**Background**

Filling plants buy empty plastic bottles loose in sacks and stand them up by hand. They need a dual-head delta bottle orienting machine, which takes bottles from a heap and stands them upright on the filling line. Each machine is built to order for one customer. We expect to sell 40 a year.

**Goals**

- Stand up 70 bottles a minute. The reference bottle is round, 60 mm in diameter and 216 mm tall. Empty bottles weigh up to 100 g.
- Let one person fill it by hand from the floor, over an edge no higher than 1,250 mm.
- Bottles that the heads miss must not need clearing by hand.
- Each head carries 3 kg at its tool flange, so that customers can fit other tools later.
- Selling price up to 130,000 euros, with parts and labour up to 70,000 euros.

**Constraints**

- Floor space: 5.3 m along the line by 2.5 m across it, with doors open and every adjustment fully out. Height: 2.5 m.
- Mass up to 1,500 kg. The customer rolls the machine into place without a crane.
- It hands bottles to the customer's slat-chain conveyor, whose surface is 900 mm above the floor and which starts at the end of our machine.
- Supply: 400 V three-phase, 7 kW, and compressed air at 0.6 MPa.
- Two shifts a day in a damp hall at 5 to 35 °C, where floors are hosed.
- Guarding to ISO 13857, packaging machine safety to EN 415, electrical equipment to EN 60204-1.
- We have a general machine shop with welding, sheet metal work and an assembly hall. Regional suppliers offer casting, forging, plastics moulding, printing, extrusion, springs, heat treatment, coatings, circuit boards and rubber goods.

## Design

Sizes are in mm. x runs along the line from the centre post.

**1. What 70 bottles a minute asks**

Two heads share the rate, so each has 120/70 = 1.7 s per bottle. A bottle is lifted about 125, carried 415 across and lowered 145. At 50 m/s² and 3.1 m/s, the trip there and back takes about 0.8 s. The rest is for gripping, releasing and following the belts.

The load cases are a 100 g bottle at full pace and 3 kg at the flange.

**2. Where the heap goes**

- A hopper above the pick belt is simplest. The belt's surface is at 900, and a hopper 584 deep would put the rim at 1,484, over the 1,250 limit. So the hopper stands low, with its rim at 1,116, and a cleated elevator lifts the bottles at 45°.
- A hopper in line at the far end adds 938 of length: 5,688 with the same outfeed. It also parts the filling place from the pendant. I put it beside the outfeed, on floor that the outfeed already claims.
- A bin for missed bottles would need emptying. Instead they slide on to a cross belt, and a return belt climbing at 6° takes them back to the hopper.

The pick belt runs left at 0.2 m/s and the outfeed runs right at 0.31 m/s.

**3. Two heads that cannot meet**

Arms are 300 and rods 700. The controller keeps each moving plate within 440 of its head's axis and between 1,235 and 1,445 high. The arms then swing from 44° above level to 78° below. Rods of 600 would need 103° below.

- A bottle in mid-tilt reaches √(130² + 108²) = 169 from the tilt pivot. Two heads need 2 × (440 + 169) = 1,218, so they stand 1,240 apart.
- At the top of the field its base swings no lower than 1,155 − 169 = 986. That clears bottles lying at 960 and the pick belt's front side at 945.
- The right head must place before the exit tunnel. Its farthest place is √(340² + 275²) = 437 from its axis, which nearly uses up the field.

**4. Light arms, and joints that can be renewed**

- The arms are aluminium 6061 I-beams, 30 thick. At 190 Nm the first web slot sees about 16 MPa, and at the field's rim the rods' sideways pull adds about 37. 6061-T6 bears 97 in fatigue, so stiffness sets the section.
- The rods are carbon tube, 14 by 12. Their 230 GPa is the fibre's modulus; at about 130 GPa for the tube they buckle at π² × 130,000 × 868 / 700² = 2.3 kN, against roughly 500 N in a pair of rods at the field's rim.
- Hardened 16 mm balls run in acetal liners. Springs hold the sockets on, and a worn liner is pushed out through a hole behind it. The rods lean asin(440/700) = 39°; the joints allow 53°.
- A diamond dowel clocks each arm on its gearhead. It is pressed into the bare arm, because pressing it into the sealed gearhead would load the output bearing. It stands 5 proud in a hole 7 deep.

**5. Turning and tipping a bottle**

- Turn: a motor on the base would need a telescopic shaft with two joints. A 100 W servo and its gearhead on the plate add about 1 kg but no sliding joint.
- Tilt: only two positions are needed, so an air cylinder does it. That saves two servos, drives and cables, which serves the cost aim.
- The suction cup holds about 380 mm² × 0.05 MPa = 19 N at half vacuum. A 100 g bottle asks 6 N at full acceleration. Once upright it pulls across the cup, where friction of about 0.5 holds 9 N; a wet bottle's friction is to be measured.

**6. What each axis needs and has**

- Shoulder: (3 + 2.2) kg × 60 m/s² × 0.30 m = 94 Nm near the middle of the field, plus about 30 for arm and rotor. At the rim the leaning rods raise the first figure to an estimated 150. A 750 W servo with a 30:1 gearhead gives 65 Nm rated and 190 peak. Its brake holds the arm without power.
- Shoulder bearing: at the rim a pair of rods leaning 39° pulls sideways with about 500 N × sin 39° = 315 N, so 315 N × 0.30 m = 94 Nm tilts the gearhead's output. The supplier must confirm this.
- Arm flange: seven M6 screws hold 7 × 6.3 kN × 0.2 × 25 mm = 220 Nm by friction.
- Turn: about 1 Nm for an upright bottle, which hangs 100 off the axis; 3 Nm rated.
- Tilt: 0.1 kg × 60 m/s² × 0.1 m = 0.6 Nm, plus about 0.2 to swing the bottle in 0.2 s. The weaker stroke gives 51 N × 20 mm = 1.0 Nm.
- Roof beam, 80 by 60 by 3: a sideways start with a bottle loads the middle of a head's single beam with 2.7 kg × 50 m/s² × 0.9 m / 0.45 m = 270 N, which bends it at most 0.3 mm. The sway at the cup is to be tested.
- Outfeed and pick belt: a few Nm; the worm gearmotors give 50.
- Elevator: a full hopper is estimated to ask 110 N. The same gearmotor has a slip clutch set to 6 Nm, or 143 N at the belt, under EN 415's 150 N. That leaves only 5%, so the supplier must state the clutch's tolerance, and a wider one needs a lower setting.

**7. Openings that an arm cannot pass**

The outfeed's tunnel is 110 wide inside. The return belt's tunnel is 115 high over the belt. Each is 850 long, as ISO 13857 asks for such openings. A hood covers the elevator's head, and a fingered silicone flap sweeps riding bottles back.

The four doors are locked. A stop first brakes the drives; 0.5 s later torque and air are removed, and then the doors unlock.

**8. Handing over without a fall**

Two upright side belts grip each bottle across the gap to the next conveyor. They can be set out by 234, which puts them 184 past the frame. Handwheels set their width and star knobs their height.

**9. A frame that rolls in and stays dry inside**

The frame is welded 304 stainless sheet and tube. Folded 3 mm posts need no tooling, which serves the cost aim at 40 a year. If it rocks on two casters, one takes an estimated 710 kg of its 900, which is more than half the mass, since the hopper weighs on the right.

Most of the electrics stand under the deck in a cabinet with welded seams, a 20 mm sill and gasketed panels.

**Making**

- Corner posts, decks, conveyor sides, hopper: laser-cut and folded 304.
- Centre posts, rails, beams, door frames: sawn tube, welded.
- Arms, moving plates, stems, cup arms: milled 6061, anodised. 240 arms a year don't call for a die.
- Base plates and drive brackets: cut from 20 mm aluminium plate, then bored and reamed.
- Sockets, liners, elbow bars, rollers: turned.
- Ball studs: turned from 420 stainless, hardened, ground.
- Drive covers, 240 a year: moulded ABS. The sides have 1° of draft, and the rim's edges lean 3° where the mould shuts.
- Spring forks and wrist hoods: printed PA12, without tooling.
- Clear guards: laser-cut PET; tunnels and hood roof are bent hot.
- Bought: servos, gearheads, gearmotors, drum motors, bearings, belts, chain, cylinders, cameras, drives, switches, casters.

**Assembly and service**

1. Weld the frame; fit feet and casters.
2. Build each head on the bench. Bring it in through the front bay, raise it until its two pins find their holes under the roof beams, and bolt it at three points.
3. Fit the side skirts. Slide the return belt and the pick belt in from the right, hang the elevator with its hopper, then slide in the outfeed. Line them up.
4. Fit the electrics, then the guards, pendant and doors.
5. Run cables up the rear centre post and along roof trays. The wrist's cable and hoses follow one arm and rod; the hoses make a free turn round the stem.

Roof lids open over each head's valves and brake board.

**Check against the brief**

- 70 a minute: to be tested. The elevator brings 70 pockets a minute, each with room for two bottles, so they must average at least one, plus those that the heads miss.
- Bottle size and mass: clearances met for the reference bottle; grip to be tested.
- Filling edge: met, 1,116 of 1,250.
- Missed bottles: belts take them back, but one 216 long must turn lengthwise between sides 178 apart. Jams to be tested; if there are any, the belts' corner must be widened.
- 3 kg at the flange: to be tested. At the rim the shoulder asks an estimated 180 Nm of its 190 peak, and its bearing and screws need proof too. Before release that peak must be calculated, and the mean over a cycle set against the 65 rated; if either is too high, heavy tools need a lower acceleration. The friction grip is only 16% above peak torque. The fitted stem is for light bottles: 10 N at its tip bends it 0.7.
- Floor and height: met. 4,750 of 5,300 long with side belts out, about 2,270 of 2,500 across with doors open, 2,204 of 2,500 high.
- Mass: 1,250 kg estimated, to be weighed. Rolling by hand: to be tested.
- Hand-over: the chain is at 902, and the feet adjust it to 900. Transfer to be tested.
- Power: ratings add up to 6.3 kW, which at about 85% efficiency draws 7.4, over the 7 allowed. The belts need far less than their ratings, so the draw over a cycle must be worked out, then tested. Air: designed for 0.6 MPa.
- Two shifts, damp: to be tested. The ball joints run dry and unsealed, so liner life is the main doubt; wear is to be calculated, as is the cabinet's heat at 35 °C. The hopper has no lid against spray; the buyer must be asked whether to add one.
- ISO 13857: tunnel lengths met; reach through the hood and round the ports to be tested. EN 415 and EN 60204-1: to be tested.
- Cost and price: not costed; parts and labour have yet to be priced against 70,000 euros, and the sale against 130,000. The air tilt, the folded frame and the shared gearmotor type serve them.
- Tight spot: the rods pass the wrist's hood by only 7 at the field's rim.

design.py (build123d, millimetres) builds the pieces and their assembly, and ends with product, the parts list, where each made piece names the folder of its shop programs. Its other words: bodies: what moves as one, the first standing still; joins: how the copies of a body hold; joints: a tree, each at 0 in the pose drawn; stops: copies that meet at the end of a range; loops: pins that close a linkage; couples: gears, screws, belts and cables; springs: their two ends; cables: drawn only; order: each copy with the way it comes from, and how far; show: about six seconds of the product at work; yearly: how many are made in a year; spec: the ratings, loads, sizes and flows of such a product; drives: what moves each axis; tools: tool points with their payload. Part 1 of 6:

FILE: design.py
"""Dual-head delta bottle orienting machine: two five-axis delta heads over a pick belt and an outfeed, in a glazed stainless enclosure."""
import contextlib
import math
from collections import defaultdict

from build123d import *


# ---- Delta heads. A drive's z runs along its shaft from the middle of the arm toward the motor, and its y is up.
HEADS = {"A": (-490, (-560, 650, 1350)), "B": (750, (810, 650, 1370))}  # x of the base, and where the moving plate stands
HEAD_Y, SHOULDER_Z = 800, 1920
ARM_ANGLES = (0, 120, 240)
SHOULDER_R, ARM_L, ROD_L, PLATE_R, BALL_SPAN = 150, 300, 700, 70, 100
ARM_UP, ARM_DOWN = 50, 85  # degrees
WORK_R, WORK_Z = 440, (1235, 1445)  # where the controller keeps the moving plate: from the head's axis, and over the floor
BASE_Y, BASE_T, BASE_HUB_R, MOUNT_R = 125, 20, 205, 300
MOUNT_ANGLES, MOUNT_PIN, MOUNT_PIN_X = (60, 180, 300), 8, 13.5
POD_R, POD_END, POD_WALL, POD_NOSE_R, POD_LIP, POD_RING = 78, 315, 3, 38, 15, (18, 27)
SIDE_DRAFT, END_DRAFT = 1, 0.6  # degrees
POD_RIM, RIM_LEAN = 11, 3  # the rim in a cover's open end: its width at the belly, and the degrees that its edges lean
POD_SCREWS = [(-POD_R - 9, 120), (POD_R + 9, 120), (0, POD_END + 9)]  # x, z
BRACKET_Z = (22, 42)
BRACKET_SCREWS, BRACKET_DOWELS, BRACKET_DOWEL = (-60, 0, 60), (-30, 30), 10
CABLE_WINDOW, CABLE_WINDOW_D, HOSE_WINDOW, BUFFER_R = 170, 50, (70, 40), 182
BUFFER_D, BUFFER_H, BUFFER_STUD = 40, 22, 8  # an arm meets it 2 degrees past its upper limit
GEAR_PILOT, GEAR_FLANGE, GEAR_PCD, GEAR_FLANGE_Z, GEAR_RATIO = 90, 118, 109, 50, 30  # size 90 flange gearhead with 8 holes of 5.5
OUTPUT_D, OUTPUT_PCD, OUTPUT_Z = 63, 50, 12  # ISO 9409-1-50 flange: a 6 H7 pin hole and 7 x M6, 45 degrees apart
MOTOR_Z, MOTOR_SQ, MOTOR_PILOT, MOTOR_PCD, MOTOR_SHAFT = 135, 80, 70, 90, 19  # 80 mm servo flange
BRAKE_Z, ENCODER_Z, MOTOR_END = 228, 260, 285
ARM_T, ARM_HUB_R, ARM_TIP_R, ARM_WEB, ARM_CHAMFER, HUB_POCKET_D, HUB_FLOOR = 30, 46, 18, 6, 1.5, 68, -1
ARM_SLOTS = [(95, 46, 18), (150, 44, 14), (203, 42, 11)]  # x, length, width
BALL_D, STUD_REACH, STUD_THREAD, ELBOW_D, ELBOW_GROOVE = 16, 28, 12, 22, (20, 5.5)
PIN_FIT = 0.02  # a hole that alone holds an m6 pin is reamed so much under size
SLOT_PLAY, SLOT_FLOAT = 0.02, 2  # the slot for a second locating pin is so much wider, and longer, than the pin
OUTPUT_PIN, OUTPUT_PIN_L, OUTPUT_PIN_DEPTH, ARM_PIN_LEAD = 6, 18, 7, 0.5
DIAMOND_D, DIAMOND_L, DIAMOND_LAND, DIAMOND_ANGLE, DIAMOND_TIP = 5.98, 6, 1, 60, (0.5, 1.5)  # the head of that pin; its tip tapers so much, over that length
SOCKET_R, SOCKET_FACE, SOCKET_NECK, SOCKET_L, SPIGOT_L, LINER_D, LINER_L = 14, 1.5, 16, 68, 25, 19, 10  # spigot and liner
TUBE_D, TUBE_BORE, CLAMPS_AT = 14, 12, (160, 390)
FORK_AT, FORK_THROAT, FORK_EYE, FORK_PIN = 60, 17.5, 24.5, 4
FORK_LUG_T, FORK_HOLE, FORK_HOLE_AT = 4, 3, FORK_EYE - 1  # the lug for a spring's hook, which bears at FORK_EYE
SPRING_D, SPRING_WIRE, SPRING_FREE = 11, 1.6, 42
PLATE_T, WRIST_PILOT, WRIST_PCD, WRIST_MOTOR_Z, WRIST_RATIO = 16, 50, 62, 62, 10  # the gearhead
WRIST_MOTOR_PCD, WRIST_MOTOR_END, WRIST_PLUG_Z = 46, 148, 138  # 40 mm servo flange
HOOD_SQ, HOOD_CORNER, HOOD_TOP, HOOD_SKIRT, HOOD_SCREW_R = 52, 12, 160, (66, 24), 51  # the skirt: across, and its top
TOOL_Z, TOOL_D, TOOL_PCD, TOOL_T = -14, 40, 31.5, 12  # ISO 9409-1-31.5 flange
STEM_T, STEM_W, STEM_SCREW, STEM_SLOT, STEM_BORE = 10, 16, 7, (10.05, 2), (9.5, 5.5)  # slot and counterbores
TILT_Z, CRANK, CYLINDER_Z, CUP_SEAT, CUP_REACH = -290, 20, -120, 42, 70
BOARD_SIZE, BOARD_HOLES, BOARD_AT = (110, 70), [(x, y) for x in (-50, 50) for y in (-30, 30)], (-20, 0)
BRAKE_PLUGS, VALVE_PLUG, RELEASE_PLUG = (30, 0, -30), -30, 36  # x on the board
RELEASE_AT = (-5, -50)  # brake release button
VALVE_AT, VALVE_SCREWS = (-20, -95), (-38, 38)

# ---- Enclosure. x runs from the centre post, y from the front face.
TOP, DEPTH, BAY, MID_W = 2198, 1600, 1110, 180
POST_X, BAY_X = MID_W / 2 + BAY, (MID_W + BAY) / 2
POST_FLAT, POST_W, POST_SLANT, POST_D, POST_T = 85, 185, 35, 120, 3
POST_Z, SHOE_Z, SHOE_TAPER, FOOT_PLATE_T, FOOT_AT = 175, 90, 35, 20, (120, 66)
MID_SHOE_Z, MID_POST_Z = 125, 345
SILL_Z, LINTEL_Z, DECK_Z, APRON_Y, APRON_Z = 320, 2020, 710, 100, 622
RAIL, MID_POST, MID_SHOE, JOIST = (80, 80, 3), (MID_W, 80, 3), (MID_W, 100, 3), (40, 80, 3)  # box sections: width, height, wall
BEAM, BEARER, DOOR_TUBE = (80, 60, 3), (40, 40, 3), (45, 25, 2)
FASCIA_D, ROOF_T, PAN_T, DECK_T, PANE_T = 80, 1.5, 1.5, 2, 5
SIDE_X, SIDE_L = POST_X + POST_W - POST_T, DEPTH - 2 * POST_D
GUARD_X, GUARD_Y, STRIP = 1345, 1560, (30, 6)
GUARD_SCREWS, SKIRT_SCREWS = (760, 1360, 1960), (380, 605)  # z
SIDE_PANE_T, SIDE_PANE_LOW, SIDE_PANE_ROWS, SIDE_PANE_HOLE = 8, {-1: 712, 1: 1412}, {-1: 5, 1: 3}, 24  # left and right
SIDE_STRIP_W, SIDE_SCREW_IN, EDGE_STRIP_W, EDGE_SCREW_IN, EDGE_SCREWS = 50, 35, 70, 20, (-320, 0, 320)
PORT_SCREWS, PORT_STOP_AT, SEAT_L, SEAT_OFFSET, SEAT_SCREWS = (760, 1030, 1300), (1300, 1270), 320, 100, [(570, 730), (1175, 730)]  # the steel plate under the right pane
JOIST_Y, BEAM_Z, CASTER_AT = (250, 560, 1200), 2125, (1240, 250)
CASTER_STEM, CASTER_PLATE = 30, (100, 30)  # M30 x 2, in a flat bar
RISER_X, RISER_Z, RISER_D, LOOM_D = 45, (605, 1960), 50, 40  # cable holes in posts and in sheet
LAMP_X, LAMP_Z, LAMP_PITCH, LAMP_SCREWS = 990, 2062, 50, (-140, 140)
CAMERA_AT = (380, 150)  # from the centre of head A
CAMERA_B_Y, CAMERA_LEAN, CAMERA_FOOT = 1320, (20, 8), 45  # camera B leans forward and to the left, at the belt below the elevator's hood
LID_AT, LID_HALF, LID_SCREWS = (-20, -45), 110, [(x, y) for x in (-122, 122) for y in (-122, 122)]  # from a head's centre
DOOR_GAP, DOOR_SWING = 3, 106
EDGE_BREAK = 0.3  # on the cut edges that a hand meets, where the piece is too large to tumble
RIVET_NUT_D, CLINCH_D = {4: 6, 5: 7, 6: 9}, {6: 8.75, 8: 10.5}  # holes for the nuts in thin walls
TRAY_X, BRIDGE_L, BRIDGE_Y, BRIDGE_Z, ROOF_TRAY_L, ROOF_TRAY_Y, ROOF_TRAY_Z = 100, 800, (725, 965), 588, 1070, (1400, 1455, 1485), 2088  # cable ways
DOOR_W, DOOR_H, DOOR_Z = BAY / 2 - 2 * DOOR_GAP, LINTEL_Z - SILL_Z - 2 * DOOR_GAP, (LINTEL_Z + SILL_Z) / 2
HINGE_Z, HINGE_H, HINGE_PIN_Y = (480, 1150, 1820), 62, -9
POST_LEAF_SCREWS, DOOR_LEAF_SCREWS = [(-58, 0), (-28, -19), (-28, 19)], [(26, -18), (26, 18)]  # x, z from the post's edge
BAR_SCREWS, BAR_SCREW_Z, BAR_STANDOFF, DOOR_BAR = (24, 49), 14, 36, (22, 16)  # from the door's free corner
SWITCH_X, SWITCH_SCREWS, SWITCH_BODY, SWITCH_H = 110, (-20, 20), (-14, 26), 22  # its body reaches so far before and behind its screws
ACTUATOR, ACTUATOR_FLOOR = (80, 12, 18), 7
SWITCH_Y = DOOR_TUBE[1] + ACTUATOR[1] - SWITCH_BODY[0]
PANEL_SCREW_X, PANEL_SCREW_Z, PULL_AT, PULL_HOLE = 470, (378, 540), (522, 460), (11, 62)
WINDOW_X, WINDOW_Z, PANE_SCREW_X, PANE_SCREW_Z = 441, (352, 572), (-410, -135, 135, 410), (332, 594)  # the lower row
PANE_LAP, GASKET_T, CABINET_SILL_H, APRON_LAP_Z = 9, (3, 2), 20, (584, 644)  # the gasket: free and squeezed

# ---- Conveyors
BED_Z, BEARER_X, BEARER_Y = 750, (-700, 100, 1000), (615, 1145)
KEY_HOLE = 12  # lets a screw and its key through the near wall of a tube
FLOAT_HOLE, WIDE_WASHER, DECK_PAD = 13, (22, 2), (40, 10)  # the conveyors are screwed down from above, with 3.5 of float each way
SADDLE_W, SADDLE_LEG, SADDLE_BOLT_Y, SADDLE_HALF = 40, 58, 82, 100
SHAFT_D, SHAFT_BODY, THREAD_DEPTH = 20, 22, {6: 13, 8: 18}
BEARING_SCREWS, BEARING_FLOOR = (-35.5, 35.5), 8  # two-bolt flange FL004, M8
KEY, KEY_L, KEY_DEPTH = 6, 40, 3.5  # DIN 6885 A 6 x 6
GEARMOTOR_SCREWS, GEARMOTOR_L, SLEEVE_KEY = [(x, y) for x in (-45, 66) for y in (-30, 30)], 100, 50
OUT_Y, OUT_HALF, OUT_H, OUT_FLANGE, SIDE_T = 425, 55, 145, 30, 3
OUT_JOINTS, OUT_TAIL, OUT_DRIVE, OUT_AXIS, SPROCKET_R = (-1245, 180, 2140, 3175), -1130, 3085, 80, 68
CHAIN_W, CHAIN_T, CHAIN_PITCH, CHAIN_EYES = 82.6, 4, 38.1, (42, 9.5)  # series 820 slat chain
SPACER_X, SPACER_Z, MID_SPACER, SPLICE_X, OUT_BOLT_Y = (-1228, -450, 430, 768, 905, 1320, 1608, 1888, 3163), (24, 120), (1608, 72), (-30, 30), 37
SPLICE_Z, FOOT_X, FOOT_SCREWS = (*SPACER_Z, MID_SPACER[1]), 823, (40, 68)
GUIDE_X = {-1: (-930, -225, 490, 1230, 2250, 2500), 1: (-930, -70, 320, 1230, 2250, 2500)}
GUIDE_SCREWS, GUIDE_Y, GUIDE_Z, GUIDE_D, GUIDE_ENDS = (62, 92), 44, 175, 12, (-1225, 2685)
SENSOR_X, SENSOR_SCREWS = 2370, (85, 110)
RETURN_X, RETURN_D, POCKET_X, LOOM_CLIP_X = (-930, 0, 2250, 2600), 32, 2650, (1560, 2000, 2400, 2840)
RETURN_PLAY = 1  # a return roller's end play between the sides
DEAD_PLATE_X, DEAD_PLATE_DROP = 3119, 0.5
TUNNEL_X, TUNNEL_Z = (700, 1550), (100, 420)  # 850 long, as ISO 13857 asks of a 110 wide opening; head B places over the 260 before it, 0.8 s of chain
TAKEUP_BLOCK, TAKEUP_LUG, TAKEUP_LUG_X, TAKEUP_SCREW = (64, 28, 16), (24, 18, 8), -58, 50
STAND_X, STAND_LEG_Y, STAND_FOOT_Y, STAND_BAR_Z, STAND_TIE_Z, STAND_SHOE_Z = 2625, 125, 195, 250, 495, 152
STAND_BRIDGE, STAND_BAR, STAND_LEG, STAND_TIE, STAND_SOLE_T = (40, 50, 2), (50, 50, 2), (42, 2), (32, 2), 12
CROSS_X, CROSS_Z, LIFT_X, LIFT_Y, LIFT_SCREW_X, WIDTH_SCREW_X, GUIDE_ROD_D = (2690, 2980), 60, (2735, 2945), 115, 2820, 2900, 16
SLIDE_BAR, LIFT_BAR, LIFT_BAR_Z = (40, 40), (30, 12), -72
CHEEK_X, CHEEK_Y, CHEEK_Z, CHEEK_T = (2700, 3125), (45, 135), (153, 205), 5
REACH_BAR, REACH_PITCH, CHEEK_SCREWS, CHEEK_SCREW_Z, CHEEK_PLATE_T = (40, 16), 78, (2870, 2975, 3080), 172, 3
CHEEK_WINDOW = ((3092, 3117), (160, 192))  # x, z
REACH_SCREWS = [2770 + k * REACH_PITCH for k in range(5)]
SLIDE_BUSH, COLLAR = (18, 15), (28, 12)  # outside diameter and length
PULLEY_X, PULLEY_Y, PULLEY_D, PULLEY_BORE = (2765, 3097), 68, 50, 12
SIDE_MOTOR_SCREWS = [(x, y) for x in (-54, 54) for y in (-12, 20)]
PICK_Y, PICK_HALF, BELT_W, BELT_T, ROLLER_D, ROLLER_WALL, ROLLER_HALF = 880, 215, 400, 2, 80, 3, 205
CROWN, CROWN_L = 1, 100  # each end of a roller tapers so much in diameter, which keeps the belt in the middle
PICK_DRIVE, PICK_TAIL, PICK_AXIS, PICK_BOLT_Y, PICK_ENDS = -1050, 1090, 108, 237, (-1120, 1150)
LIFT_FOOT, LIFT_L, LIFT_SLOPE, LIFT_HALF, CLEAT_H, CLEAT_PITCH = (1655, 545), 730, 45, 86, 35, 170  # the elevator
LIFT_BOLTS, LIFT_BRACKET_T = [(1440, 680), (1540, 580)], 8  # x, z
HOOD_MOUTH, HOOD_RISE, HOOD_EXIT, HOOD_SCREWS = (1365, 1200), 250, (920, 1017), [(x, 68) for x in (485, 615)]  # x, z; the exit is under 120 high, and 850 from the hopper's rim to the tool
FLAP_W, FLAP_T, FLAP_Z, FLAP_FINGERS, FLAP_SCREWS = 420, 2, (-220, 12), 10, (-180, -60, 60, 180)  # z from its screws
CLUTCH_TORQUE = 6  # N m: 143 N at the belt, under the 150 of EN 415, and a full hopper asks 110
BOOT_END, BOOT_LIP, BOOT_LIP_ANGLE = 720, 100, 105
BOOT_BACK, BOOT_KNEE, BOOT_HEEL = -103, -20, -62  # x, z, x round the foot roller, clear of the cleats with the take-up at the end of its slot
LIFT_MOTOR_LEAN = 25  # degrees, clear of the pick belt's take-up
NARROW_HALF, NARROW_BELT_W, DRUM_D, DRUM_AXLE, DRUM_FLATS, BED_DRAIN_PITCH = 92, 170, 60, 12, 10, 300  # the two belts that take missed bottles back to the hopper
ACROSS_FOOT, ACROSS_L, ACROSS_TOP, ACROSS_END = (621, 797), 600, 36, 25  # y, z of the cross belt's tail; its sides over and beyond the axles
RAMP_FOOT, RAMP_L, RAMP_SLOPE, RAMP_Z, RAMP_INLET = (-1290, 1348, 750), 2715, 6, (-35, 112), 150  # the return belt
RAMP_LEGS, RAMP_LEG_W, RAMP_BOLT_Y, RAMP_APRON = (-650, 950), 120, 114, 40
RAMP_TUNNEL_X, RAMP_TUNNEL_Z, RAMP_SCREWS = (1830, 2680), (-30, 147), [(x, -8) for x in (1880, 2340)]  # 850 long and 115 over the belt (ISO 13857)
HOPPER_TIP_AT, HOPPER_END, HOPPER_KNEE, HOPPER_TOP, HOPPER_START, HOPPER_T = -105, 2327, 850, 1116, 1400, 2
HOPPER_FLARE = {-1: 95, 1: 355}

# ---- Pendant and electrics
SWING_AT, SWING_ANGLE, SWING_RANGE, SWING_REACH, SWING_TOP, SWING_BEND, SWING_TUBE = (1450, 78), -30, 40, 330, 2160, 80, (48, 3)
SWING_FOOT, SWING_STOP, SWING_END, SWING_CLAMP, SWING_CABLE = 935, 960, 1690, 2012, 835  # z
ELBOW_SCREWS, CLAMP_SCREWS = [(y, z) for y in (-26, 26) for z in (800, 870)], (-31, 31)
PENDANT_W, PENDANT_H, PENDANT_D, PENDANT_TOP, PENDANT_LID = 414, 364, 120, 1665, 6
SCREEN_HOLE, BEZEL_RIM = (123, 94), 11
SCREEN_AT, SCREEN, SCREEN_SCREWS = -128, (280, 214), [(x, z) for x in (-131, 131) for z in (-80, 80)]
BUTTONS = {"Control switch": (-112, -296), "Mode selector": (10, -264), "Start button": (10, -324), "Stop button": (105, -264), "Key switch": (105, -324)}
HANDLE_Z, HANDLE_Y, COUPLING_PCD, BACK_SCREWS = (-85, -275), 5, 96, (-170, 170)
RACK_Y, RACK_END, DIN_Z, DIN_SCREWS = 420, PANEL_SCREW_X - STRIP[0] / 2, 512, (-213, -111, 131, 427)  # the back and the ends of the cabinet
LOOM_Z, ENTRY_SLOT, ENTRY_SCREWS = 602, (425, 11), (-440, 440)  # where the cables leave it; half sizes
VENT_Y, VENT_Z, VENT_HOLE, END_GLAND = {-1: 190, 1: 330}, {-1: 420, 1: 540}, 125, (165, 500)  # fan, outlet and gland in its ends
AIR_AT, DRAIN_D, DRAIN_Y = (-900, 1300, 470), 10, 1335
DRIVE_SIZE, INVERTER_SIZE, CONTROLLER_SIZE, FILTER_SIZE, AIR_SIZE = (60, 170, 160), (72, 110, 130), (110, 130, 130), (270, 50, 85), (110, 110, 70)
# Drives and inverters stand in one row, with 65 or more of free air below and above them; the fan blows along the aisle in front of them.
FIRST_DRIVE, DRIVE_PITCH, ROW_Z, INVERTER_X, CONTROLLER_X, FILTER_AT = -360, 72, 472, {-1: (230, 316, 402), 1: (-395,)}, -290, (130, 385)
INLET_AT = (0, 420)  # for air, in the left rear skirt
ISOLATOR, ISOLATOR_Z, ISOLATOR_SCREWS, ISOLATOR_HOLE, MAINS_Z = (90, 140, 75), 1100, (-55, 55), 30, 500  # the main switch on the rear centre post, and where its cable leaves the post
RACK_EARTH, PENDANT_EARTH, SITE_EARTH_Z = (400, 390), (-150, 25), 400

X, Y, Z = Vector(1, 0, 0), Vector(0, 1, 0), Vector(0, 0, 1)
CUT = Mode.SUBTRACT
PITCH = {3: 0.5, 4: 0.7, 5: 0.8, 6: 1, 8: 1.25, 10: 1.5, 12: 1.75, 16: 2, 20: 2.5, 22: 1, 30: 2}
STEEL, ALU = "stainless steel 304", "aluminium 6061-T6"
PIECES = {}


# ---------------------------------------------------------------- features
def sin(degrees):
    return math.sin(math.radians(degrees))


def cos(degrees):
    return math.cos(math.radians(degrees))


def ring(d, count, z, first=0):
    """Places on a pitch circle."""
    return [(d / 2 * cos(first + 360 * k / count), d / 2 * sin(first + 360 * k / count), z) for k in range(count)]


def block(xs, ys, zs, mode=Mode.ADD):
    with Locations(tuple(sum(span) / 2 for span in (xs, ys, zs))):
        Box(*(abs(b - a) for a, b in (xs, ys, zs)), mode=mode)


def bosses(d, spots, along, length, mode=Mode.ADD):
    with Locations(*[Plane(spot, z_dir=along) for spot in spots]):
        Cylinder(d / 2, length, align=(Align.CENTER, Align.CENTER, Align.MIN), mode=mode)


def holes(d, spots, along, depth):
    bosses(d, spots, along, depth, CUT)


def tapped(d, spots, along, depth):
    """Blind threads, drilled three pitches deeper."""
    holes(d, spots, along, depth)
    holes(round(d - PITCH[d] + 0.01, 1), spots, along, depth + 3 * PITCH[d])


def pin_slot(d):
    """Holds a pin across, and lets it float along x."""
    half, r = (d + SLOT_FLOAT) / 2, (d + SLOT_PLAY) / 2
    return oblong((-half, half), (-r, r), r)


def deburr(edges, size):
    """Breaks cut edges; with a size of 0 the piece stays as the laser or the saw leaves it."""
    if size:
        chamfer(edges, size)


def cut_rims(part, t):
    """The square edges along a sheet's outline and openings, without its round holes."""
    normals = defaultdict(list)
    for face in part.faces():
        for edge in face.edges():
            if not edge.is_closed and abs(edge.length - t) > 0.01:
                normals[edge].append(face.normal_at(edge @ 0.5))
    return [edge for edge, pair in normals.items() if abs(pair[0].dot(pair[-1])) < 0.1]


def outline(points, plane=Plane.XY):
    """A sketch through corners (u, v) or (u, v, radius)."""
    flat, runs = [Vector(*p[:2]) for p in points], []
    for k, p in enumerate(points):
        at, radius = flat[k], p[2] if len(p) > 2 else 0
        a, b = (flat[k - 1] - at).normalized(), (flat[(k + 1) % len(flat)] - at).normalized()
        half = a.get_angle(b) / 2
        leg = radius * cos(half) / sin(half)
        runs.append([at + a * leg, at + (a + b).normalized() * (radius / sin(half) - radius), at + b * leg] if radius else [at])
    edges = []
    for run, following in zip(runs, runs[1:] + runs[:1]):
        edges += [Edge.make_three_point_arc(*run)] if len(run) > 1 else []
        edges += [Edge.make_line(run[-1], following[0])] if (run[-1] - following[0]).length > 1e-5 else []
    return plane * Face(Wire(edges))


def oblong(us, vs, radius=0, plane=Plane.XY):
    return outline([(us[0], vs[0], radius), (us[1], vs[0], radius), (us[1], vs[1], radius), (us[0], vs[1], radius)], plane)


def folded(points, t, plane=Plane.XY):
    """The section of a bent sheet: one face runs through the points, and the metal lies to their left."""
    inner, p = t if t < 3 else t + 1, [Vector(*q) for q in points]
    ways = [(b - a).normalized() for a, b in zip(p, p[1:])]
    near, far = [], []
    for at, a, b in zip(p, ways[:1] + ways, ways + ways[-1:]):
        turn, other = a.cross(b).Z, at + Z.cross(a + b) * (t / (1 + a.dot(b)))
        radii = (0, 0) if abs(turn) < 1e-9 else (inner + t, inner) if turn > 0 else (inner, inner + t)
        near.append((at.X, at.Y, radii[0]))
        far.append((other.X, other.Y, radii[1]))
    return outline(near + far[::-1], plane)


def turned(profile, mode=Mode.ADD):
    """Revolves corners (radius, z) or (radius, z, blend) about Z."""
    revolve(outline(profile, Plane.XZ), Axis.Z, mode=mode)


def centre_hole(z, inward):
    """For the tailstock: from the axis out to the end face."""
    return [(0, z + inward * 2.5), (1.45, z)]


def steps(*lengths, mode=Mode.ADD):
    """Revolves a row of (diameter, z from, z to) about Z."""
    turned([(0, lengths[0][1]), *[(d / 2, z) for d, *zs in lengths for z in zs], (0, lengths[-1][2])], mode)


# ---------------------------------------------------------------- the list of pieces
def listed(entry):
    def enter(make):
        folder = make.__name__.removeprefix("make_")
        PIECES[folder.replace("_", " ").capitalize()] = entry if "bought" in entry else {"folder": folder, **entry}
        return make
    return enter


def made(material=STEEL, finish="brushed stainless steel", **more):
    return listed({"material": material, "finish": finish, **more})


def bought(what, finish, grams, material="aluminium 6061-T6", **more):
    return listed({"bought": what, "finish": finish, "grams": grams, "material": material, **more})


def threads(d, spots, along, length, male=False):
    return [{"male": male, "d": d, "pitch": PITCH[d], "from": list(spot), "to": list(Vector(spot) + along * length)} for spot in spots]


# ---------------------------------------------------------------- standard parts
SCREW_HEADS = {"Cap screw": ("ISO4762", {3: (5.5, 3), 4: (7, 4), 5: (8.5, 5), 6: (10, 6), 8: (13, 8), 12: (18, 12)}),
               "Button screw": ("ISO7380", {3: (5.7, 1.65), 4: (7.6, 2.2), 5: (9.5, 2.75), 6: (10.5, 3.3), 8: (14, 4.4)}),
               "Set screw": ("ISO4026", {}), "Hex screw": ("ISO4017", {6: (10, 4)})}
NUTS = {"Thin nut": ("ISO4035", {6: (10, 3), 12: (18, 6), 16: (24, 8), 20: (30, 10)}), "Lock nut": ("ISO10511", {4: (7, 3.2), 12: (18, 10.8)})}


def make_screw(kind, d, length):
    with BuildPart() as part:
        head, high = SCREW_HEADS[kind][1].get(d, (d, 0))
        crown = {"Cap screw": [(d / 2, 0), (head / 2, 0), (head / 2, high * 0.9), (head * 0.45, high)], "Set screw": [(d / 2, 0)],
                 "Button screw": [(d / 2, 0), (head / 2, 0), (head / 2, high * 0.15), (head * 0.4, high * 0.65), (head * 0.28, high)]}[kind]
        turned([(0, -length), (d / 2 - 0.5, -length), (d / 2, 0.5 - length), *crown, (0, high)])
        with BuildSketch(Plane.XY.offset(high)):
            RegularPolygon(d * (0.42 if kind == "Cap screw" else 0.29), 6)
        extrude(amount=-(high or d) * 0.55, mode=CUT)
    return part.part


def make_hex_screw(d, length):
    with BuildPart() as part:
        across, high = SCREW_HEADS["Hex screw"][1][d]
        with BuildSketch():
            RegularPolygon(across / 2, 6, major_radius=False)
        extrude(amount=high)
        turned([(0, -length), (d / 2 - 0.5, -length), (d / 2, 0.5 - length), (d / 2, 0), (0, 0)])
    return part.part


def make_nut(kind, d):
    with BuildPart() as part:
        across, high = NUTS[kind][1][d]
        with BuildSketch():
            RegularPolygon(across / 2, 6, major_radius=False)
            Circle(d / 2, mode=CUT)
        extrude(amount=high)
        if kind == "Lock nut":
            turned([(d / 2, high), (0.7 * d, high), (0.6 * d, 1.2 * d), (d / 2, 1.2 * d)])
    return part.part


def make_dowel(d, length):
    with BuildPart() as part:
        turned([(0, 0), (d / 2 - 0.3, 0), (d / 2, 0.6), (d / 2, length - 0.6), (d / 2 - 0.3, length), (0, length)])
    return part.part


# ---------------------------------------------------------------- delta head: base and drives
DRIVE_FRAMES = [Rot(0, 0, angle) * Pos(SHOULDER_R, 0, 0) * Rot(90, 0, 0) for angle in ARM_ANGLES]
BRACKET_MID = sum(BRACKET_Z) / 2
MOUNTS = [(MOUNT_R * cos(a), MOUNT_R * sin(a), 0) for a in MOUNT_ANGLES]
MOUNT_PINS = [(x + MOUNT_PIN_X, y, 0) for x, y, _ in MOUNTS[::2]]


def gear_screws(z):
    return ring(GEAR_PCD, 8, z, 22.5)


def output_pin(z):
    return ring(OUTPUT_PCD, 8, z)[:1]


def output_screws(z):
    return ring(OUTPUT_PCD, 8, z)[1:]


def facing(spot, z_dir, x_dir=None):
    return Location(Plane(spot, x_dir=x_dir, z_dir=z_dir))


def at(frame, *spot):
    return (frame * Pos(*spot)).position


def way(frame, direction):
    return at(frame, *direction) - frame.position


def on_base(spots):
    """Where places (x, z) of each of the three drives lie on the base plate."""
    return [at(frame, x, 0, z) for frame in DRIVE_FRAMES for x, z in spots]


def base_slots():
    return [Pos(spot) * Rot(0, 0, angle) * pin_slot(BRACKET_DOWEL) for spot, angle in zip(on_base([(BRACKET_DOWELS[1], BRACKET_MID)]), ARM_ANGLES)]


@made(ALU, "clear anodised aluminium")
def make_base_plate():
    """Three lobes in a pinwheel, one over each drive. A hole places each bracket by one dowel, and a slot squares it by the other."""
    wide, end = POD_R + POD_LIP + 2, POD_END + POD_LIP + 2
    lobe = [(-wide, 185, 30), (-wide, end, 55), (wide, end, 55), (wide, BRACKET_Z[0], 4), (BASE_HUB_R - SHOULDER_R, BRACKET_Z[0] - 4, 4), (BASE_HUB_R - SHOULDER_R, -40, 20)]
    with BuildPart() as part:
        extrude(outline([(*tuple(at(frame, x, 0, z))[:2], r) for frame in DRIVE_FRAMES for x, z, r in lobe]), BASE_T, dir=Z)
        holes(9, on_base([(x, BRACKET_MID) for x in BRACKET_SCREWS]), Z, BASE_T)
        holes(BRACKET_DOWEL, on_base([(BRACKET_DOWELS[0], BRACKET_MID)]), Z, BASE_T)
        extrude(base_slots(), BASE_T, dir=Z, mode=CUT)
        holes(CABLE_WINDOW_D, on_base([(0, CABLE_WINDOW)]), Z, BASE_T)
        holes(12, [*MOUNTS, (*RELEASE_AT, 0)], Z, BASE_T)
        holes(MOUNT_PIN - PIN_FIT, MOUNT_PINS, Z, BASE_T)
        holes(BUFFER_STUD, on_base([(BUFFER_R - SHOULDER_R, 0)]), Z, BASE_T)
        tapped(5, on_base(POD_SCREWS), Z, 12)
        tapped(3, [(BOARD_AT[0] + x, BOARD_AT[1] + y, BASE_T) for x, y in BOARD_HOLES], -Z, 9)
        tapped(4, [(VALVE_AT[0] + x, VALVE_AT[1], BASE_T) for x in VALVE_SCREWS], -Z, 12)
        holes(30, [(*HOSE_WINDOW, 0)], Z, BASE_T)
    return part.part


def pod_section(wall, z, top=BASE_Y, lean=SIDE_DRAFT):
    r = POD_R - wall
    low, high = ((r + y * sin(lean)) / cos(lean) for y in (-r, top))
    return outline([(-low, -r, r), (low, -r, r), (high, top), (-high, top)], Plane.XY.offset(z))


POD_NOSE = Plane((0, 0, POD_END), z_dir=(0, sin(SIDE_DRAFT), -cos(SIDE_DRAFT)))
POD_MOUTH = Plane((0, BASE_Y, BRACKET_Z[1]), z_dir=(0, sin(END_DRAFT), cos(END_DRAFT)))


def pod(wall=0):
    """The solid form of a drive cover, that much inside its skin."""
    with BuildPart() as form:
        extrude(pod_section(wall, 0), POD_END + POD_LIP, dir=Z)
        split(bisect_by=POD_NOSE.offset(wall))
        fillet([e for e in form.faces().sort_by(Axis.Z)[-1].edges() if e.center().Y < BASE_Y - 1], POD_NOSE_R - wall)
        split(bisect_by=POD_MOUTH.offset(wall))
        if wall:
            fillet([e for e in form.faces().sort_by(Axis.Z)[0].edges() if e.center().Y < BASE_Y - 1], wall / 2)
    return form.part


def pod_window():
    """The opening that a cover's rim leaves round the gearhead."""
    with BuildPart() as form:
        extrude(pod_section(POD_RIM, 0, lean=RIM_LEAN), BRACKET_Z[1] + 3 * POD_WALL, dir=Z)
    return form.part


@made(ALU, "clear anodised aluminium")
def make_drive_bracket():
    with BuildPart() as part:
        extrude(pod_section(0, BRACKET_Z[0]), BRACKET_Z[1] - BRACKET_Z[0], dir=Z)
        r = GEAR_PILOT / 2
        turned([(0, BRACKET_Z[0]), (r, BRACKET_Z[0]), (r, BRACKET_Z[1] - 0.8), (r + 0.8, BRACKET_Z[1]), (0, BRACKET_Z[1])], CUT)
        holes(5, gear_screws(BRACKET_Z[1]), -Z, 20)
        tapped(8, [(x, BASE_Y, BRACKET_MID) for x in BRACKET_SCREWS], -Y, 19)
        for x in BRACKET_DOWELS:
            revolve(outline([(x, BASE_Y), (x, BASE_Y - 17), (x + BRACKET_DOWEL / 2, BASE_Y - 14), (x + BRACKET_DOWEL / 2, BASE_Y)], Plane.XY.offset(BRACKET_MID)), Axis((x, 0, BRACKET_MID), Y), mode=CUT)
    return part.part


@made("ABS", "silver paint")
def make_drive_cover():
    """A round-bellied pod with a domed nose, hung from the base by its lip. A rim stiffens its open end."""
    skin, room, window, wide, end = pod(), pod(POD_WALL), pod_window(), POD_R + POD_LIP, POD_END + POD_LIP
    with BuildPart() as part:
        add(skin)
        extrude(outline([(-wide, BRACKET_Z[1] + 1), (wide, BRACKET_Z[1] + 1), (wide, end, 53), (-wide, end, 53)], Plane.XZ.offset(-BASE_Y)), POD_WALL, dir=-Y)
        fillet([e for e in part.edges() if abs(e.center().Y - BASE_Y + POD_WALL) < 0.01 and skin.distance_to(e.center()) < 0.01 and e.length > 20], 1)
        with BuildSketch(POD_NOSE):
            Circle(POD_RING[1])
            Circle(POD_RING[0], mode=CUT)
        extrude(amount=-0.7)
        add(room, mode=CUT)
        add(window, mode=CUT)
        holes(5.5, [(x, BASE_Y, z) for x, z in POD_SCREWS], -Y, POD_WALL)
    return part.part


GEARHEAD = "planetary gearbox size 90, two stages, 30:1, flange output, 3 arcmin"
SERVO = "AC servo motor 750 W 2.4 Nm 3000 rpm 230 V, 80 flange, with 24 V brake and absolute encoder"


def servo_section(side, corner, z):
    h, c = side / 2, side / 2 - corner
    return outline([(h, -c), (h, c), (c, h), (-c, h), (-h, c), (-h, -c), (-c, -h), (c, -h)], Plane.XY.offset(z))


@bought(GEARHEAD, "dark grey paint", 1900, "steel C45", threads=threads(6, ring(MOTOR_PCD, 4, MOTOR_Z, 45), -Z, 14))
def make_gearhead_case():
    with BuildPart() as part:
        steps((GEAR_PILOT, 19, BRACKET_Z[1]), (GEAR_FLANGE, BRACKET_Z[1], GEAR_FLANGE_Z), (GEAR_PILOT, GEAR_FLANGE_Z, 105))
        extrude(oblong((-MOTOR_SQ / 2, MOTOR_SQ / 2), (-MOTOR_SQ / 2, MOTOR_SQ / 2), 6, Plane.XY.offset(105)), MOTOR_Z - 105, dir=Z)
        steps((OUTPUT_D + 0.1, 19, 24), (82, 24, 40), (68, 40, 92), (40, 92, MOTOR_Z - 3.5), (MOTOR_PILOT, MOTOR_Z - 3.5, MOTOR_Z), mode=CUT)
        holes(5.5, gear_screws(BRACKET_Z[1]), Z, 8)
        holes(6, ring(MOTOR_PCD, 4, MOTOR_Z, 45), -Z, 14)
    return part.part


@bought(GEARHEAD, "steel", 280, "bearing steel 100Cr6")
def make_gearhead_bearing():
    with BuildPart() as part:
        turned([(30.05, 24), (41, 24), (41, 39.9), (30.05, 39.9)])
    return part.part


@bought(GEARHEAD, "steel", 1450, "steel C45", threads=threads(6, output_screws(OUTPUT_Z), Z, 14))
def make_gearhead_carrier():
    with BuildPart() as part:
        steps((OUTPUT_D, OUTPUT_Z, 23.9), (60, 23.9, 40), (67.8, 40, 91.9))
        holes(14.1, [(0, 0, 55)], Z, 40)
        holes(6, output_screws(OUTPUT_Z), Z, 14)
        holes(OUTPUT_PIN, output_pin(OUTPUT_Z), Z, OUTPUT_PIN_DEPTH)
    return part.part


@bought(GEARHEAD, "steel", 270, "steel C45")
def make_gearhead_sun():
    with BuildPart() as part:
        steps((14, 55.1, 92), (39.9, 92, MOTOR_Z - 3.6))
        holes(MOTOR_SHAFT, [(0, 0, MOTOR_Z)], -Z, 35)
        block((0, 12.3), (-3, 3), (MOTOR_Z - 35, MOTOR_Z), CUT)
    return part.part


@bought(SERVO, "black paint", 1650)
def make_servo_stator():
    with BuildPart() as part:
        extrude(oblong((-MOTOR_SQ / 2, MOTOR_SQ / 2), (-MOTOR_SQ / 2, MOTOR_SQ / 2), 6, Plane.XY.offset(MOTOR_Z)), 10, dir=Z)
        extrude(servo_section(MOTOR_SQ, 26, MOTOR_Z + 10), BRAKE_Z - MOTOR_Z - 10, dir=Z)
        bosses(MOTOR_PILOT, [(0, 0, MOTOR_Z)], -Z, 3)
        steps((20.1, MOTOR_Z - 3, 150), (44.6, 150, 215), (20.1, 215, BRAKE_Z), mode=CUT)
        holes(6.6, ring(MOTOR_PCD, 4, MOTOR_Z, 45), Z, 10)
    return part.part


@bought(SERVO, "steel", 750, "steel C45")
def make_servo_rotor():
    with BuildPart() as part:
        steps((MOTOR_SHAFT, MOTOR_Z - 35, MOTOR_Z - 3), (20, MOTOR_Z - 3, 150.1), (44, 150.1, 214.9), (20, 214.9, BRAKE_Z - 1), (12, BRAKE_Z - 1, ENCODER_Z + 10))
        block((0, 12), (-3, 3), (MOTOR_Z - 32, MOTOR_Z - 7))
    return part.part


@bought(SERVO, "black paint", 550, "steel C45")
def make_servo_brake():
    with BuildPart() as part:
        extrude(servo_section(MOTOR_SQ, 26, BRAKE_Z), ENCODER_Z - BRAKE_Z, dir=Z)
        block((-13, 13), (MOTOR_SQ / 2, MOTOR_SQ / 2 + 24), (BRAKE_Z + 2, ENCODER_Z - 2))  # keyed plug for power, brake and encoder
        holes(12.1, [(0, 0, BRAKE_Z)], Z, ENCODER_Z - BRAKE_Z)
    return part.part


@bought(SERVO, "black plastic", 150, "PBT-GF30")
def make_servo_encoder():
    with BuildPart() as part:
        turned([(0, ENCODER_Z), (34, ENCODER_Z), (34, MOTOR_END, 6), (0, MOTOR_END)])
        holes(12.1, [(0, 0, ENCODER_Z)], Z, 12)
    return part.part


@bought("polyurethane buffer 40 x 22 with M8 stud", "black rubber", 50, "TPU", threads=threads(BUFFER_STUD, [(0, 0, 0)], -Z, 12, True))
def make_arm_buffer():
    with BuildPart() as part:
        turned([(0, -12), (BUFFER_STUD / 2, -12), (BUFFER_STUD / 2, 0), (BUFFER_D / 2, 0), (BUFFER_D / 2, BUFFER_H, 5), (0, BUFFER_H)])
    return part.part


# ---------------------------------------------------------------- delta head: arms and rods
ARM_POCKET = [(50, -22, 6.5), (95, -18.5, 200), (268, -8, 6.5), (268, 8, 6.5), (95, 18.5, 200), (50, 22, 6.5)]
ARM_PIN_HOLE = OUTPUT_PIN - PIN_FIT


def arm_outline():
    with BuildSketch() as sketch:
        Circle(ARM_HUB_R)
        Polygon((0, -31), (ARM_L, -13), (ARM_L, 13), (0, 31), align=None)
        with Locations((ARM_L, 0)):
            Circle(ARM_TIP_R)
        fillet([v for v in sketch.vertices() if 20 < v.X < 60 and abs(v.Y) > 1], 140)
        fillet([v for v in sketch.vertices() if ARM_L - 30 < v.X < ARM_L - 5], 40)
    return sketch.sketch


@made(ALU, "clear anodised aluminium")
def make_upper_arm():
    """A waisted I-beam with a pocket on each side and slots in its web. The gearhead's pilot centres it, and a diamond dowel in its hub clocks it."""
    shape = arm_outline()
    with BuildPart() as part:
        extrude(shape, ARM_T / 2, both=True)
        chamfer(part.edges().group_by(Axis.Z)[0] + part.edges().group_by(Axis.Z)[-1], ARM_CHAMFER)
        for side in (1, -1):
            extrude(outline(ARM_POCKET, Plane.XY.offset(side * ARM_WEB / 2)), ARM_T, dir=Z * side, mode=CUT)
        with BuildSketch():
            for x, length, width in ARM_SLOTS:
                with Locations((x, 0)):
                    SlotOverall(length, width)
        extrude(amount=ARM_WEB, both=True, mode=CUT)
        holes(OUTPUT_D, [(0, 0, OUTPUT_Z)], Z, ARM_T)
        holes(HUB_POCKET_D, [(0, 0, HUB_FLOOR)], -Z, ARM_T)
        holes(6.6, output_screws(HUB_FLOOR), Z, ARM_T)
        with Locations(*output_pin(OUTPUT_Z)):
            CounterSinkHole(ARM_PIN_HOLE / 2, ARM_PIN_HOLE / 2 + ARM_PIN_LEAD, counter_sink_angle=90)
        holes(ELBOW_D, [(ARM_L, 0, -ARM_T / 2)], Z, ARM_T)
        holes(5, [(ARM_L, 0, 0)], X, ARM_TIP_R)
    return part.part


@bought("diamond locating pin 6 x 18, hardened, shank 6 m6 x 12, head 5.98", "stainless steel", 3.3, "stainless steel 440C")
def make_diamond_dowel():
    """Its head slides into the gearhead's pin hole: two lands hold it across, and its flats let it float along x."""
    r, head, shank = OUTPUT_PIN / 2, DIAMOND_D / 2, OUTPUT_PIN_L - DIAMOND_L
    slope = sin(DIAMOND_ANGLE / 2) / cos(DIAMOND_ANGLE / 2)
    waist = DIAMOND_LAND / 2 + slope * math.sqrt(head**2 - (DIAMOND_LAND / 2)**2)
    with BuildPart() as part:
        turned([(0, shank), (head, shank), (head, OUTPUT_PIN_L - DIAMOND_TIP[1]), (head - DIAMOND_TIP[0], OUTPUT_PIN_L), (0, OUTPUT_PIN_L)])
        extrude(outline([(waist, 0), (0, waist / slope), (-waist, 0), (0, -waist / slope)]), OUTPUT_PIN_L, dir=Z, mode=Mode.INTERSECT)
        turned([(0, 0), (r - 0.3, 0), (r, 0.6), (r, shank), (0, shank)])
    return part.part


BAR_HALF = BALL_SPAN / 2 - STUD_REACH
ELBOW_PROFILE = [(ELBOW_D / 2 - 1, -BAR_HALF), (ELBOW_D / 2 + 0.02, 2 - BAR_HALF), (ELBOW_D / 2 + 0.02, ARM_T / 2), (13, ARM_T / 2), (13, BAR_HALF - 3), (10, BAR_HALF)]

@made(ALU, "clear anodised aluminium")
def make_elbow_bar():
    """0.04 tight in the arm, pressed to its shoulder, and locked by a set screw in its groove."""
    with BuildPart() as part:
        turned([(0, -BAR_HALF), *ELBOW_PROFILE, (0, BAR_HALF)])
        turned([(r, side * ELBOW_GROOVE[1] / 2) for r, side in ((ELBOW_GROOVE[0] / 2, -1), (ELBOW_D, -1), (ELBOW_D, 1), (ELBOW_GROOVE[0] / 2, 1))], CUT)
        tapped(8, [(0, 0, BAR_HALF)], -Z, STUD_THREAD + 3)
        tapped(8, [(0, 0, -BAR_HALF)], Z, STUD_THREAD + 3)
    return part.part


STUD_NECK, STUD_NECK_L, STUD_COLLAR, STUD_FLATS = 7, 18, 13, 11
STUD_SHANK = [(3.2, -STUD_REACH - STUD_THREAD), (4, 0.8 - STUD_REACH - STUD_THREAD), (4, -STUD_REACH - 2.5), (3.1, -STUD_REACH - 2.5, 0.75), (3.1, -STUD_REACH, 0.75), (STUD_COLLAR / 2, -STUD_REACH), (STUD_COLLAR / 2, -STUD_NECK_L - 3)]


@made("stainless steel 420", "polished stainless steel", threads=threads(8, [(0, 0, -STUD_REACH - 2.5)], -Z, STUD_THREAD - 2.5, True))
def make_ball_stud():
    """Its long neck lets a rod swing 53 degrees to each side."""
    with BuildPart() as part:
        turned([(0, STUD_SHANK[0][1]), *STUD_SHANK, (STUD_NECK / 2, -STUD_NECK_L, 2), (STUD_NECK / 2, 0), (0, 0)])
        Sphere(BALL_D / 2)
        fillet([e for e in part.edges().filter_by(GeomType.CIRCLE) if abs(e.radius - STUD_NECK / 2) < 0.01 and e.center().Z > -9], 2)
        for side in (1, -1):
            block((side * STUD_FLATS / 2, side * STUD_COLLAR), (-8, 8), (-STUD_REACH - 1, -STUD_NECK_L), CUT)
    return part.part


SOCKET_SHANK = [(TUBE_BORE / 2 - 0.6, -SOCKET_L - SPIGOT_L), (TUBE_BORE / 2 - 0.05, 1 - SOCKET_L - SPIGOT_L), (TUBE_BORE / 2 - 0.05, -SOCKET_L), (TUBE_D / 2, -SOCKET_L)]


def socket_blank():
    with BuildPart() as part:
        turned([*centre_hole(SOCKET_SHANK[0][1], 1), *SOCKET_SHANK, (TUBE_D / 2, 0), (0, 0)])
        Sphere(SOCKET_R)
        fillet([e for e in part.edges().filter_by(GeomType.CIRCLE) if abs(e.radius - TUBE_D / 2) < 0.01 and e.center().Z > -SOCKET_R], 3)
    return part.part


@made(ALU, "black anodised aluminium")
def make_rod_socket():
    """The cup opens toward +x; a worn liner is pushed out through the hole behind it."""
    blank = socket_blank()
    with BuildPart() as part:
        add(blank)
        block((SOCKET_FACE, 20), (-20, 20), (-SOCKET_NECK, 20), CUT)
        holes(LINER_D, [(SOCKET_FACE, 0, 0)], -X, LINER_L)
        holes(5, [(0, 0, 0)], -X, SOCKET_R)
        holes(FORK_PIN - PIN_FIT, [(0, -TUBE_D, -FORK_AT)], Y, 2 * TUBE_D)
    return part.part


LINER_FOOT, LINER_WALL, LINER_SEAT, LINER_HOLE = LINER_D + 0.05, LINER_D - 0.04, BALL_D + 0.06, 8  # diameters
LINER_PROFILE = [(d / 2, SOCKET_FACE - LINER_L + z) for d, z in ((LINER_D - 0.8, 0), (LINER_FOOT, 0.8), (LINER_FOOT, 3), (LINER_WALL, 3.5), (LINER_WALL, LINER_L))]


@made("acetal (POM)", "white plastic")
def make_socket_liner():
    """Only its thick foot is tight in the socket, so that the press leaves the thin wall its play round the ball; the ball keeps it on the floor."""
    with BuildPart() as part:
        turned([(LINER_HOLE / 2, SOCKET_FACE - LINER_L), *LINER_PROFILE, (LINER_HOLE / 2, SOCKET_FACE)])
        Sphere(LINER_SEAT / 2, arc_size2=0, align=(Align.CENTER, Align.CENTER, Align.MAX), mode=CUT)
        holes(LINER_SEAT, [(0, 0, 0)], Z, SOCKET_FACE)
    return part.part


@bought("carbon fibre tube 14 x 12, 230 GPa, cut to 564", "black plastic", 36, "carbon fibre")
def make_rod_tube():
    with BuildPart() as part:
        turned([(r / 2, z) for r, z in ((TUBE_BORE, SOCKET_L), (TUBE_D, SOCKET_L), (TUBE_D, ROD_L - SOCKET_L), (TUBE_BORE, ROD_L - SOCKET_L))])
    return part.part


@bought("cable clamp for a 14 tube", "black plastic", 3, "PA6")
def make_cable_clamp():
    with BuildPart() as part:
        extrude(oblong((-8.5, 25.5), (-10, 10), 7), 4, both=True)
        holes(TUBE_D, [(0, 0, -4)], Z, 8)
        extrude(oblong((8, 24), (-8.8, 8.8), 5), 4, both=True, mode=CUT)
    return part.part


@made("PA12", "black plastic")
def make_spring_fork():
    """Straddles a socket on its pin, so that the spring pulls in line with the ball. Its lug is flat, so that the curve of the hook passes the hole."""
    back, tip = FORK_THROAT + 3.5, FORK_HOLE_AT + 4
    flank = [(5.5, -5.5, 5.5), (5.5, 6), (4, FORK_THROAT - 3), (4, back)]
    with BuildPart() as part:
        extrude(outline(flank + [(-x, *rest) for x, *rest in flank[::-1]], Plane.XZ), 10.5, both=True)
        extrude(oblong((-7.25, 7.25), (-10, FORK_THROAT), 2, Plane.YZ), 6, both=True, mode=CUT)
        turned([(0, back), (3.85, back), (3.85, tip, 2), (0, tip)])
        for side in (1, -1):
            block((side * FORK_LUG_T / 2, side * SPRING_D), (-SPRING_D, SPRING_D), (back, tip), CUT)
        holes(FORK_PIN + 0.2, [(0, -11, 0)], Y, 22)
        holes(FORK_HOLE, [(-5, 0, FORK_HOLE_AT)], X, 10)
    return part.part


SPRING_L = BALL_SPAN - 2 * FORK_EYE


@made(STEEL, "stainless steel")
def make_rod_spring():
    """An extension spring with a hook in each fork: 41 N on the balls."""
    with BuildPart() as part:
        turned([(SPRING_D / 2 - SPRING_WIRE, 0), (SPRING_D / 2, 0), (SPRING_D / 2, SPRING_L), (SPRING_D / 2 - SPRING_WIRE, SPRING_L)])
    return part.part


# ---------------------------------------------------------------- delta head: moving plate and wrist
WRIST_GEARHEAD = "planetary gearbox size 50, 10:1, flange output on two sealed bearings"
WRIST_SERVO = "AC servo motor 100 W 0.32 Nm 3000 rpm 230 V, 40 flange, with absolute encoder"
TILT_CYLINDER = "air cylinder 12 x 40, double acting, cushioned, with rear clevis, rod eye and a one-way exhaust throttle in each port"


@made(ALU, "clear anodised aluminium")
def make_moving_plate():
    lobe = [(PLATE_R - 22, -BAR_HALF, 25), (PLATE_R + 9, -BAR_HALF, 2), (PLATE_R + 9, BAR_HALF, 2), (PLATE_R - 22, BAR_HALF, 25), (46 * cos(60), 46 * sin(60), 38)]
    with BuildPart() as part:
        extrude(outline([(x * cos(a) - y * sin(a), x * sin(a) + y * cos(a), r) for a in ARM_ANGLES for x, y, r in lobe]), PLATE_T / 2, both=True)
        turned([(0, -PLATE_T / 2), (WRIST_PILOT / 2, -PLATE_T / 2), (WRIST_PILOT / 2, PLATE_T / 2 - 0.6), (WRIST_PILOT / 2 + 0.6, PLATE_T / 2), (0, PLATE_T / 2)], CUT)
        holes(4.5, ring(WRIST_PCD, 4, PLATE_T / 2, 45), -Z, PLATE_T)
        holes(4, ring(2 * HOOD_SCREW_R, 3, PLATE_T / 2), -Z, PLATE_T)
        for angle in ARM_ANGLES:
            for side in (1, -1):
                tapped(8, [at(Rot(0, 0, angle), PLATE_R, side * BAR_HALF, 0)], way(Rot(0, 0, angle), -Y * side), STUD_THREAD + 3)
    return part.part


@bought(WRIST_GEARHEAD, "steel", 260, threads=threads(4, ring(WRIST_PCD, 4, PLATE_T / 2, 45), Z, 10) + threads(4, ring(WRIST_MOTOR_PCD, 2, WRIST_MOTOR_Z, 45), -Z, 10))
def make_wrist_gear_case():
    with BuildPart() as part:
        steps((WRIST_PILOT, -9, PLATE_T / 2), (46, PLATE_T / 2, 48))
        extrude(oblong((-28, 28), (-28, 28), 6, Plane.XY.offset(PLATE_T / 2)), 10, dir=Z)
        extrude(oblong((-21, 21), (-21, 21), 3, Plane.XY.offset(48)), WRIST_MOTOR_Z - 48, dir=Z)
        steps((TOOL_D + 0.1, -9, -2), (43, -2, 14), (36, 14, 32), (20, 32, WRIST_MOTOR_Z - 3), (30, WRIST_MOTOR_Z - 3, WRIST_MOTOR_Z), mode=CUT)
        holes(4, ring(WRIST_PCD, 4, PLATE_T / 2, 45), Z, 10)
        holes(4, ring(WRIST_MOTOR_PCD, 2, WRIST_MOTOR_Z, 45), -Z, 10)
    return part.part


@bought(WRIST_GEARHEAD, "steel", 220, "steel C45", threads=threads(5, ring(TOOL_PCD, 4, TOOL_Z, 45), Z, 10))
def make_wrist_carrier():
    with BuildPart() as part:
        steps((TOOL_D, TOOL_Z, -1.9), (42.9, -1.9, 13.9), (35.8, 13.9, 31.9))
        holes(6.1, [(0, 0, 16)], Z, 20)
        holes(5, ring(TOOL_PCD, 4, TOOL_Z, 45), Z, 10)
    return part.part


@bought(WRIST_GEARHEAD, "steel", 40, "steel C45")
def make_wrist_sun():
    with BuildPart() as part:
        steps((6, 16.1, 32), (19.9, 32, WRIST_MOTOR_Z - 2.6))
        holes(8, [(0, 0, WRIST_MOTOR_Z)], -Z, 25)
        block((0, 5.4), (-1.5, 1.5), (WRIST_MOTOR_Z - 25, WRIST_MOTOR_Z), CUT)
    return part.part


@bought(WRIST_SERVO, "black paint", 310)
def make_wrist_stator():
    with BuildPart() as part:
        extrude(oblong((-20, 20), (-20, 20), 2, Plane.XY.offset(WRIST_MOTOR_Z)), 5, dir=Z)
        extrude(servo_section(40, 14, WRIST_MOTOR_Z + 5), 58, dir=Z)
        bosses(30, [(0, 0, WRIST_MOTOR_Z)], -Z, 2.5)
        steps((8.1, WRIST_MOTOR_Z - 2.5, 72), (20.4, 72, 115), (8.1, 115, 125), mode=CUT)
        holes(4.5, ring(WRIST_MOTOR_PCD, 2, WRIST_MOTOR_Z, 45), Z, 5)
    return part.part


@bought(WRIST_SERVO, "steel", 90, "steel C45")
def make_wrist_rotor():
    with BuildPart() as part:
        steps((8, WRIST_MOTOR_Z - 25, 72.1), (20, 72.1, 114.9), (8, 114.9, 132))
        block((0, 5.2), (-1.5, 1.5), (WRIST_MOTOR_Z - 23, WRIST_MOTOR_Z - 7))
    return part.part


@bought(WRIST_SERVO, "black plastic", 50, "PBT-GF30")
def make_wrist_encoder():
    with BuildPart() as part:
        steps((36, 125, WRIST_MOTOR_END))
        bosses(14, [(0, 0, WRIST_PLUG_Z)], X, HOOD_SQ / 2 - 3)  # keyed plug
        holes(8.1, [(0, 0, 125)], Z, 9)
    return part.part


@made("PA12", "black plastic")
def make_wrist_hood():
    """Slim above the gearhead's flange, so that the rods pass it by 7 at the rim of the field."""
    h, foot, skirt, shoulder = HOOD_SQ / 2, PLATE_T / 2, HOOD_SKIRT[0] / 2, HOOD_SKIRT[1]
    with BuildPart() as part:
        extrude(oblong((-skirt, skirt), (-skirt, skirt), 9, Plane.XY.offset(foot)), shoulder - foot, dir=Z)
        fillet(part.edges().group_by(Axis.Z)[-1], 3)
        extrude(oblong((-h, h), (-h, h), HOOD_CORNER, Plane.XY.offset(foot)), HOOD_TOP - foot, dir=Z)
        fillet(part.edges().group_by(Axis.Z)[-1], 5)
        with BuildSketch(Plane.XY.offset(foot)):
            with PolarLocations(HOOD_SCREW_R - 12, 3):
                SlotOverall(36, 12)
        extrude(amount=3)
        for half, corner, top in ((skirt - 2, 7, shoulder), (h - 2, HOOD_CORNER - 2, HOOD_TOP)):
            extrude(oblong((-half, half), (-half, half), corner, Plane.XY.offset(foot)), top - foot - 3, dir=Z, mode=CUT)
        holes(4.5, ring(2 * HOOD_SCREW_R, 3, foot), Z, 3)
        holes(16, [(h, 0, WRIST_PLUG_Z)], -X, 4)
    return part.part


FLANGE_PROFILE = [(22.5, -TOOL_T), (23, 0.5 - TOOL_T), (23, 1.5), (22.5, 2)]


@made(ALU, "clear anodised aluminium")
def make_tool_flange():
    """The stem stands in its slot, which takes the torque."""
    with BuildPart() as part:
        turned([(0, -TOOL_T), *FLANGE_PROFILE, (TOOL_D / 2 + 0.4, 2), (TOOL_D / 2, 1.6), (TOOL_D / 2, 0), (0, 0)])
        holes(5.5, ring(TOOL_PCD, 4, 0, 45), -Z, TOOL_T)
        holes(5.5, [(0, y, 0) for y in (-STEM_SCREW, STEM_SCREW)], -Z, TOOL_T)
        holes(STEM_BORE[0], [(0, y, 0) for y in (-STEM_SCREW, STEM_SCREW)], -Z, STEM_BORE[1])
        block((-STEM_SLOT[0] / 2, STEM_SLOT[0] / 2), (-TOOL_D, TOOL_D), (-TOOL_T, STEM_SLOT[1] - TOOL_T), CUT)
    return part.part


STEM_TOP = TOOL_Z - TOOL_T + STEM_SLOT[1]


@made(ALU, "clear anodised aluminium")
def make_stem():
    """A blade with the tilt pivot at its tip and a lug for the cylinder."""
    h, tip = STEM_W / 2, TILT_Z - STEM_W / 2
    with BuildPart() as part:
        extrude(outline([(-12, STEM_TOP), (-12, STEM_TOP - 25, 20), (-h, STEM_TOP - 45, 20), (-h, tip, h), (h, tip, h), (h, CYLINDER_Z - 6, 3.5), (CRANK + 6, CYLINDER_Z - 6, 6), (CRANK + 6, CYLINDER_Z + 5, 6),
                         (h, CYLINDER_Z + 25, 20), (h, STEM_TOP - 45, 20), (12, STEM_TOP - 25, 20), (12, STEM_TOP)], Plane.YZ), STEM_T / 2, both=True)
        holes(8, [(-STEM_T, 0, TILT_Z)], X, 2 * STEM_T)
        holes(5 - PIN_FIT, [(-STEM_T, CRANK, CYLINDER_Z)], X, 2 * STEM_T)
        tapped(5, [(0, y, STEM_TOP) for y in (-STEM_SCREW, STEM_SCREW)], -Z, 14)
    return part.part


@bought("dry-running polymer bush 6 x 8 x 10", "dark grey plastic", 0.3, "PA6-GF30")
def make_tilt_bush():
    with BuildPart() as part:
        turned([(3.025, 0), (4.03, 0), (4.03, STEM_T), (3.025, STEM_T)])
    return part.part


CUP_ARM_W, CUP_ARM_SLOT, CUP_ARM_FLOOR, CUP_PORT = 20, STEM_T + 0.3, -10, -26
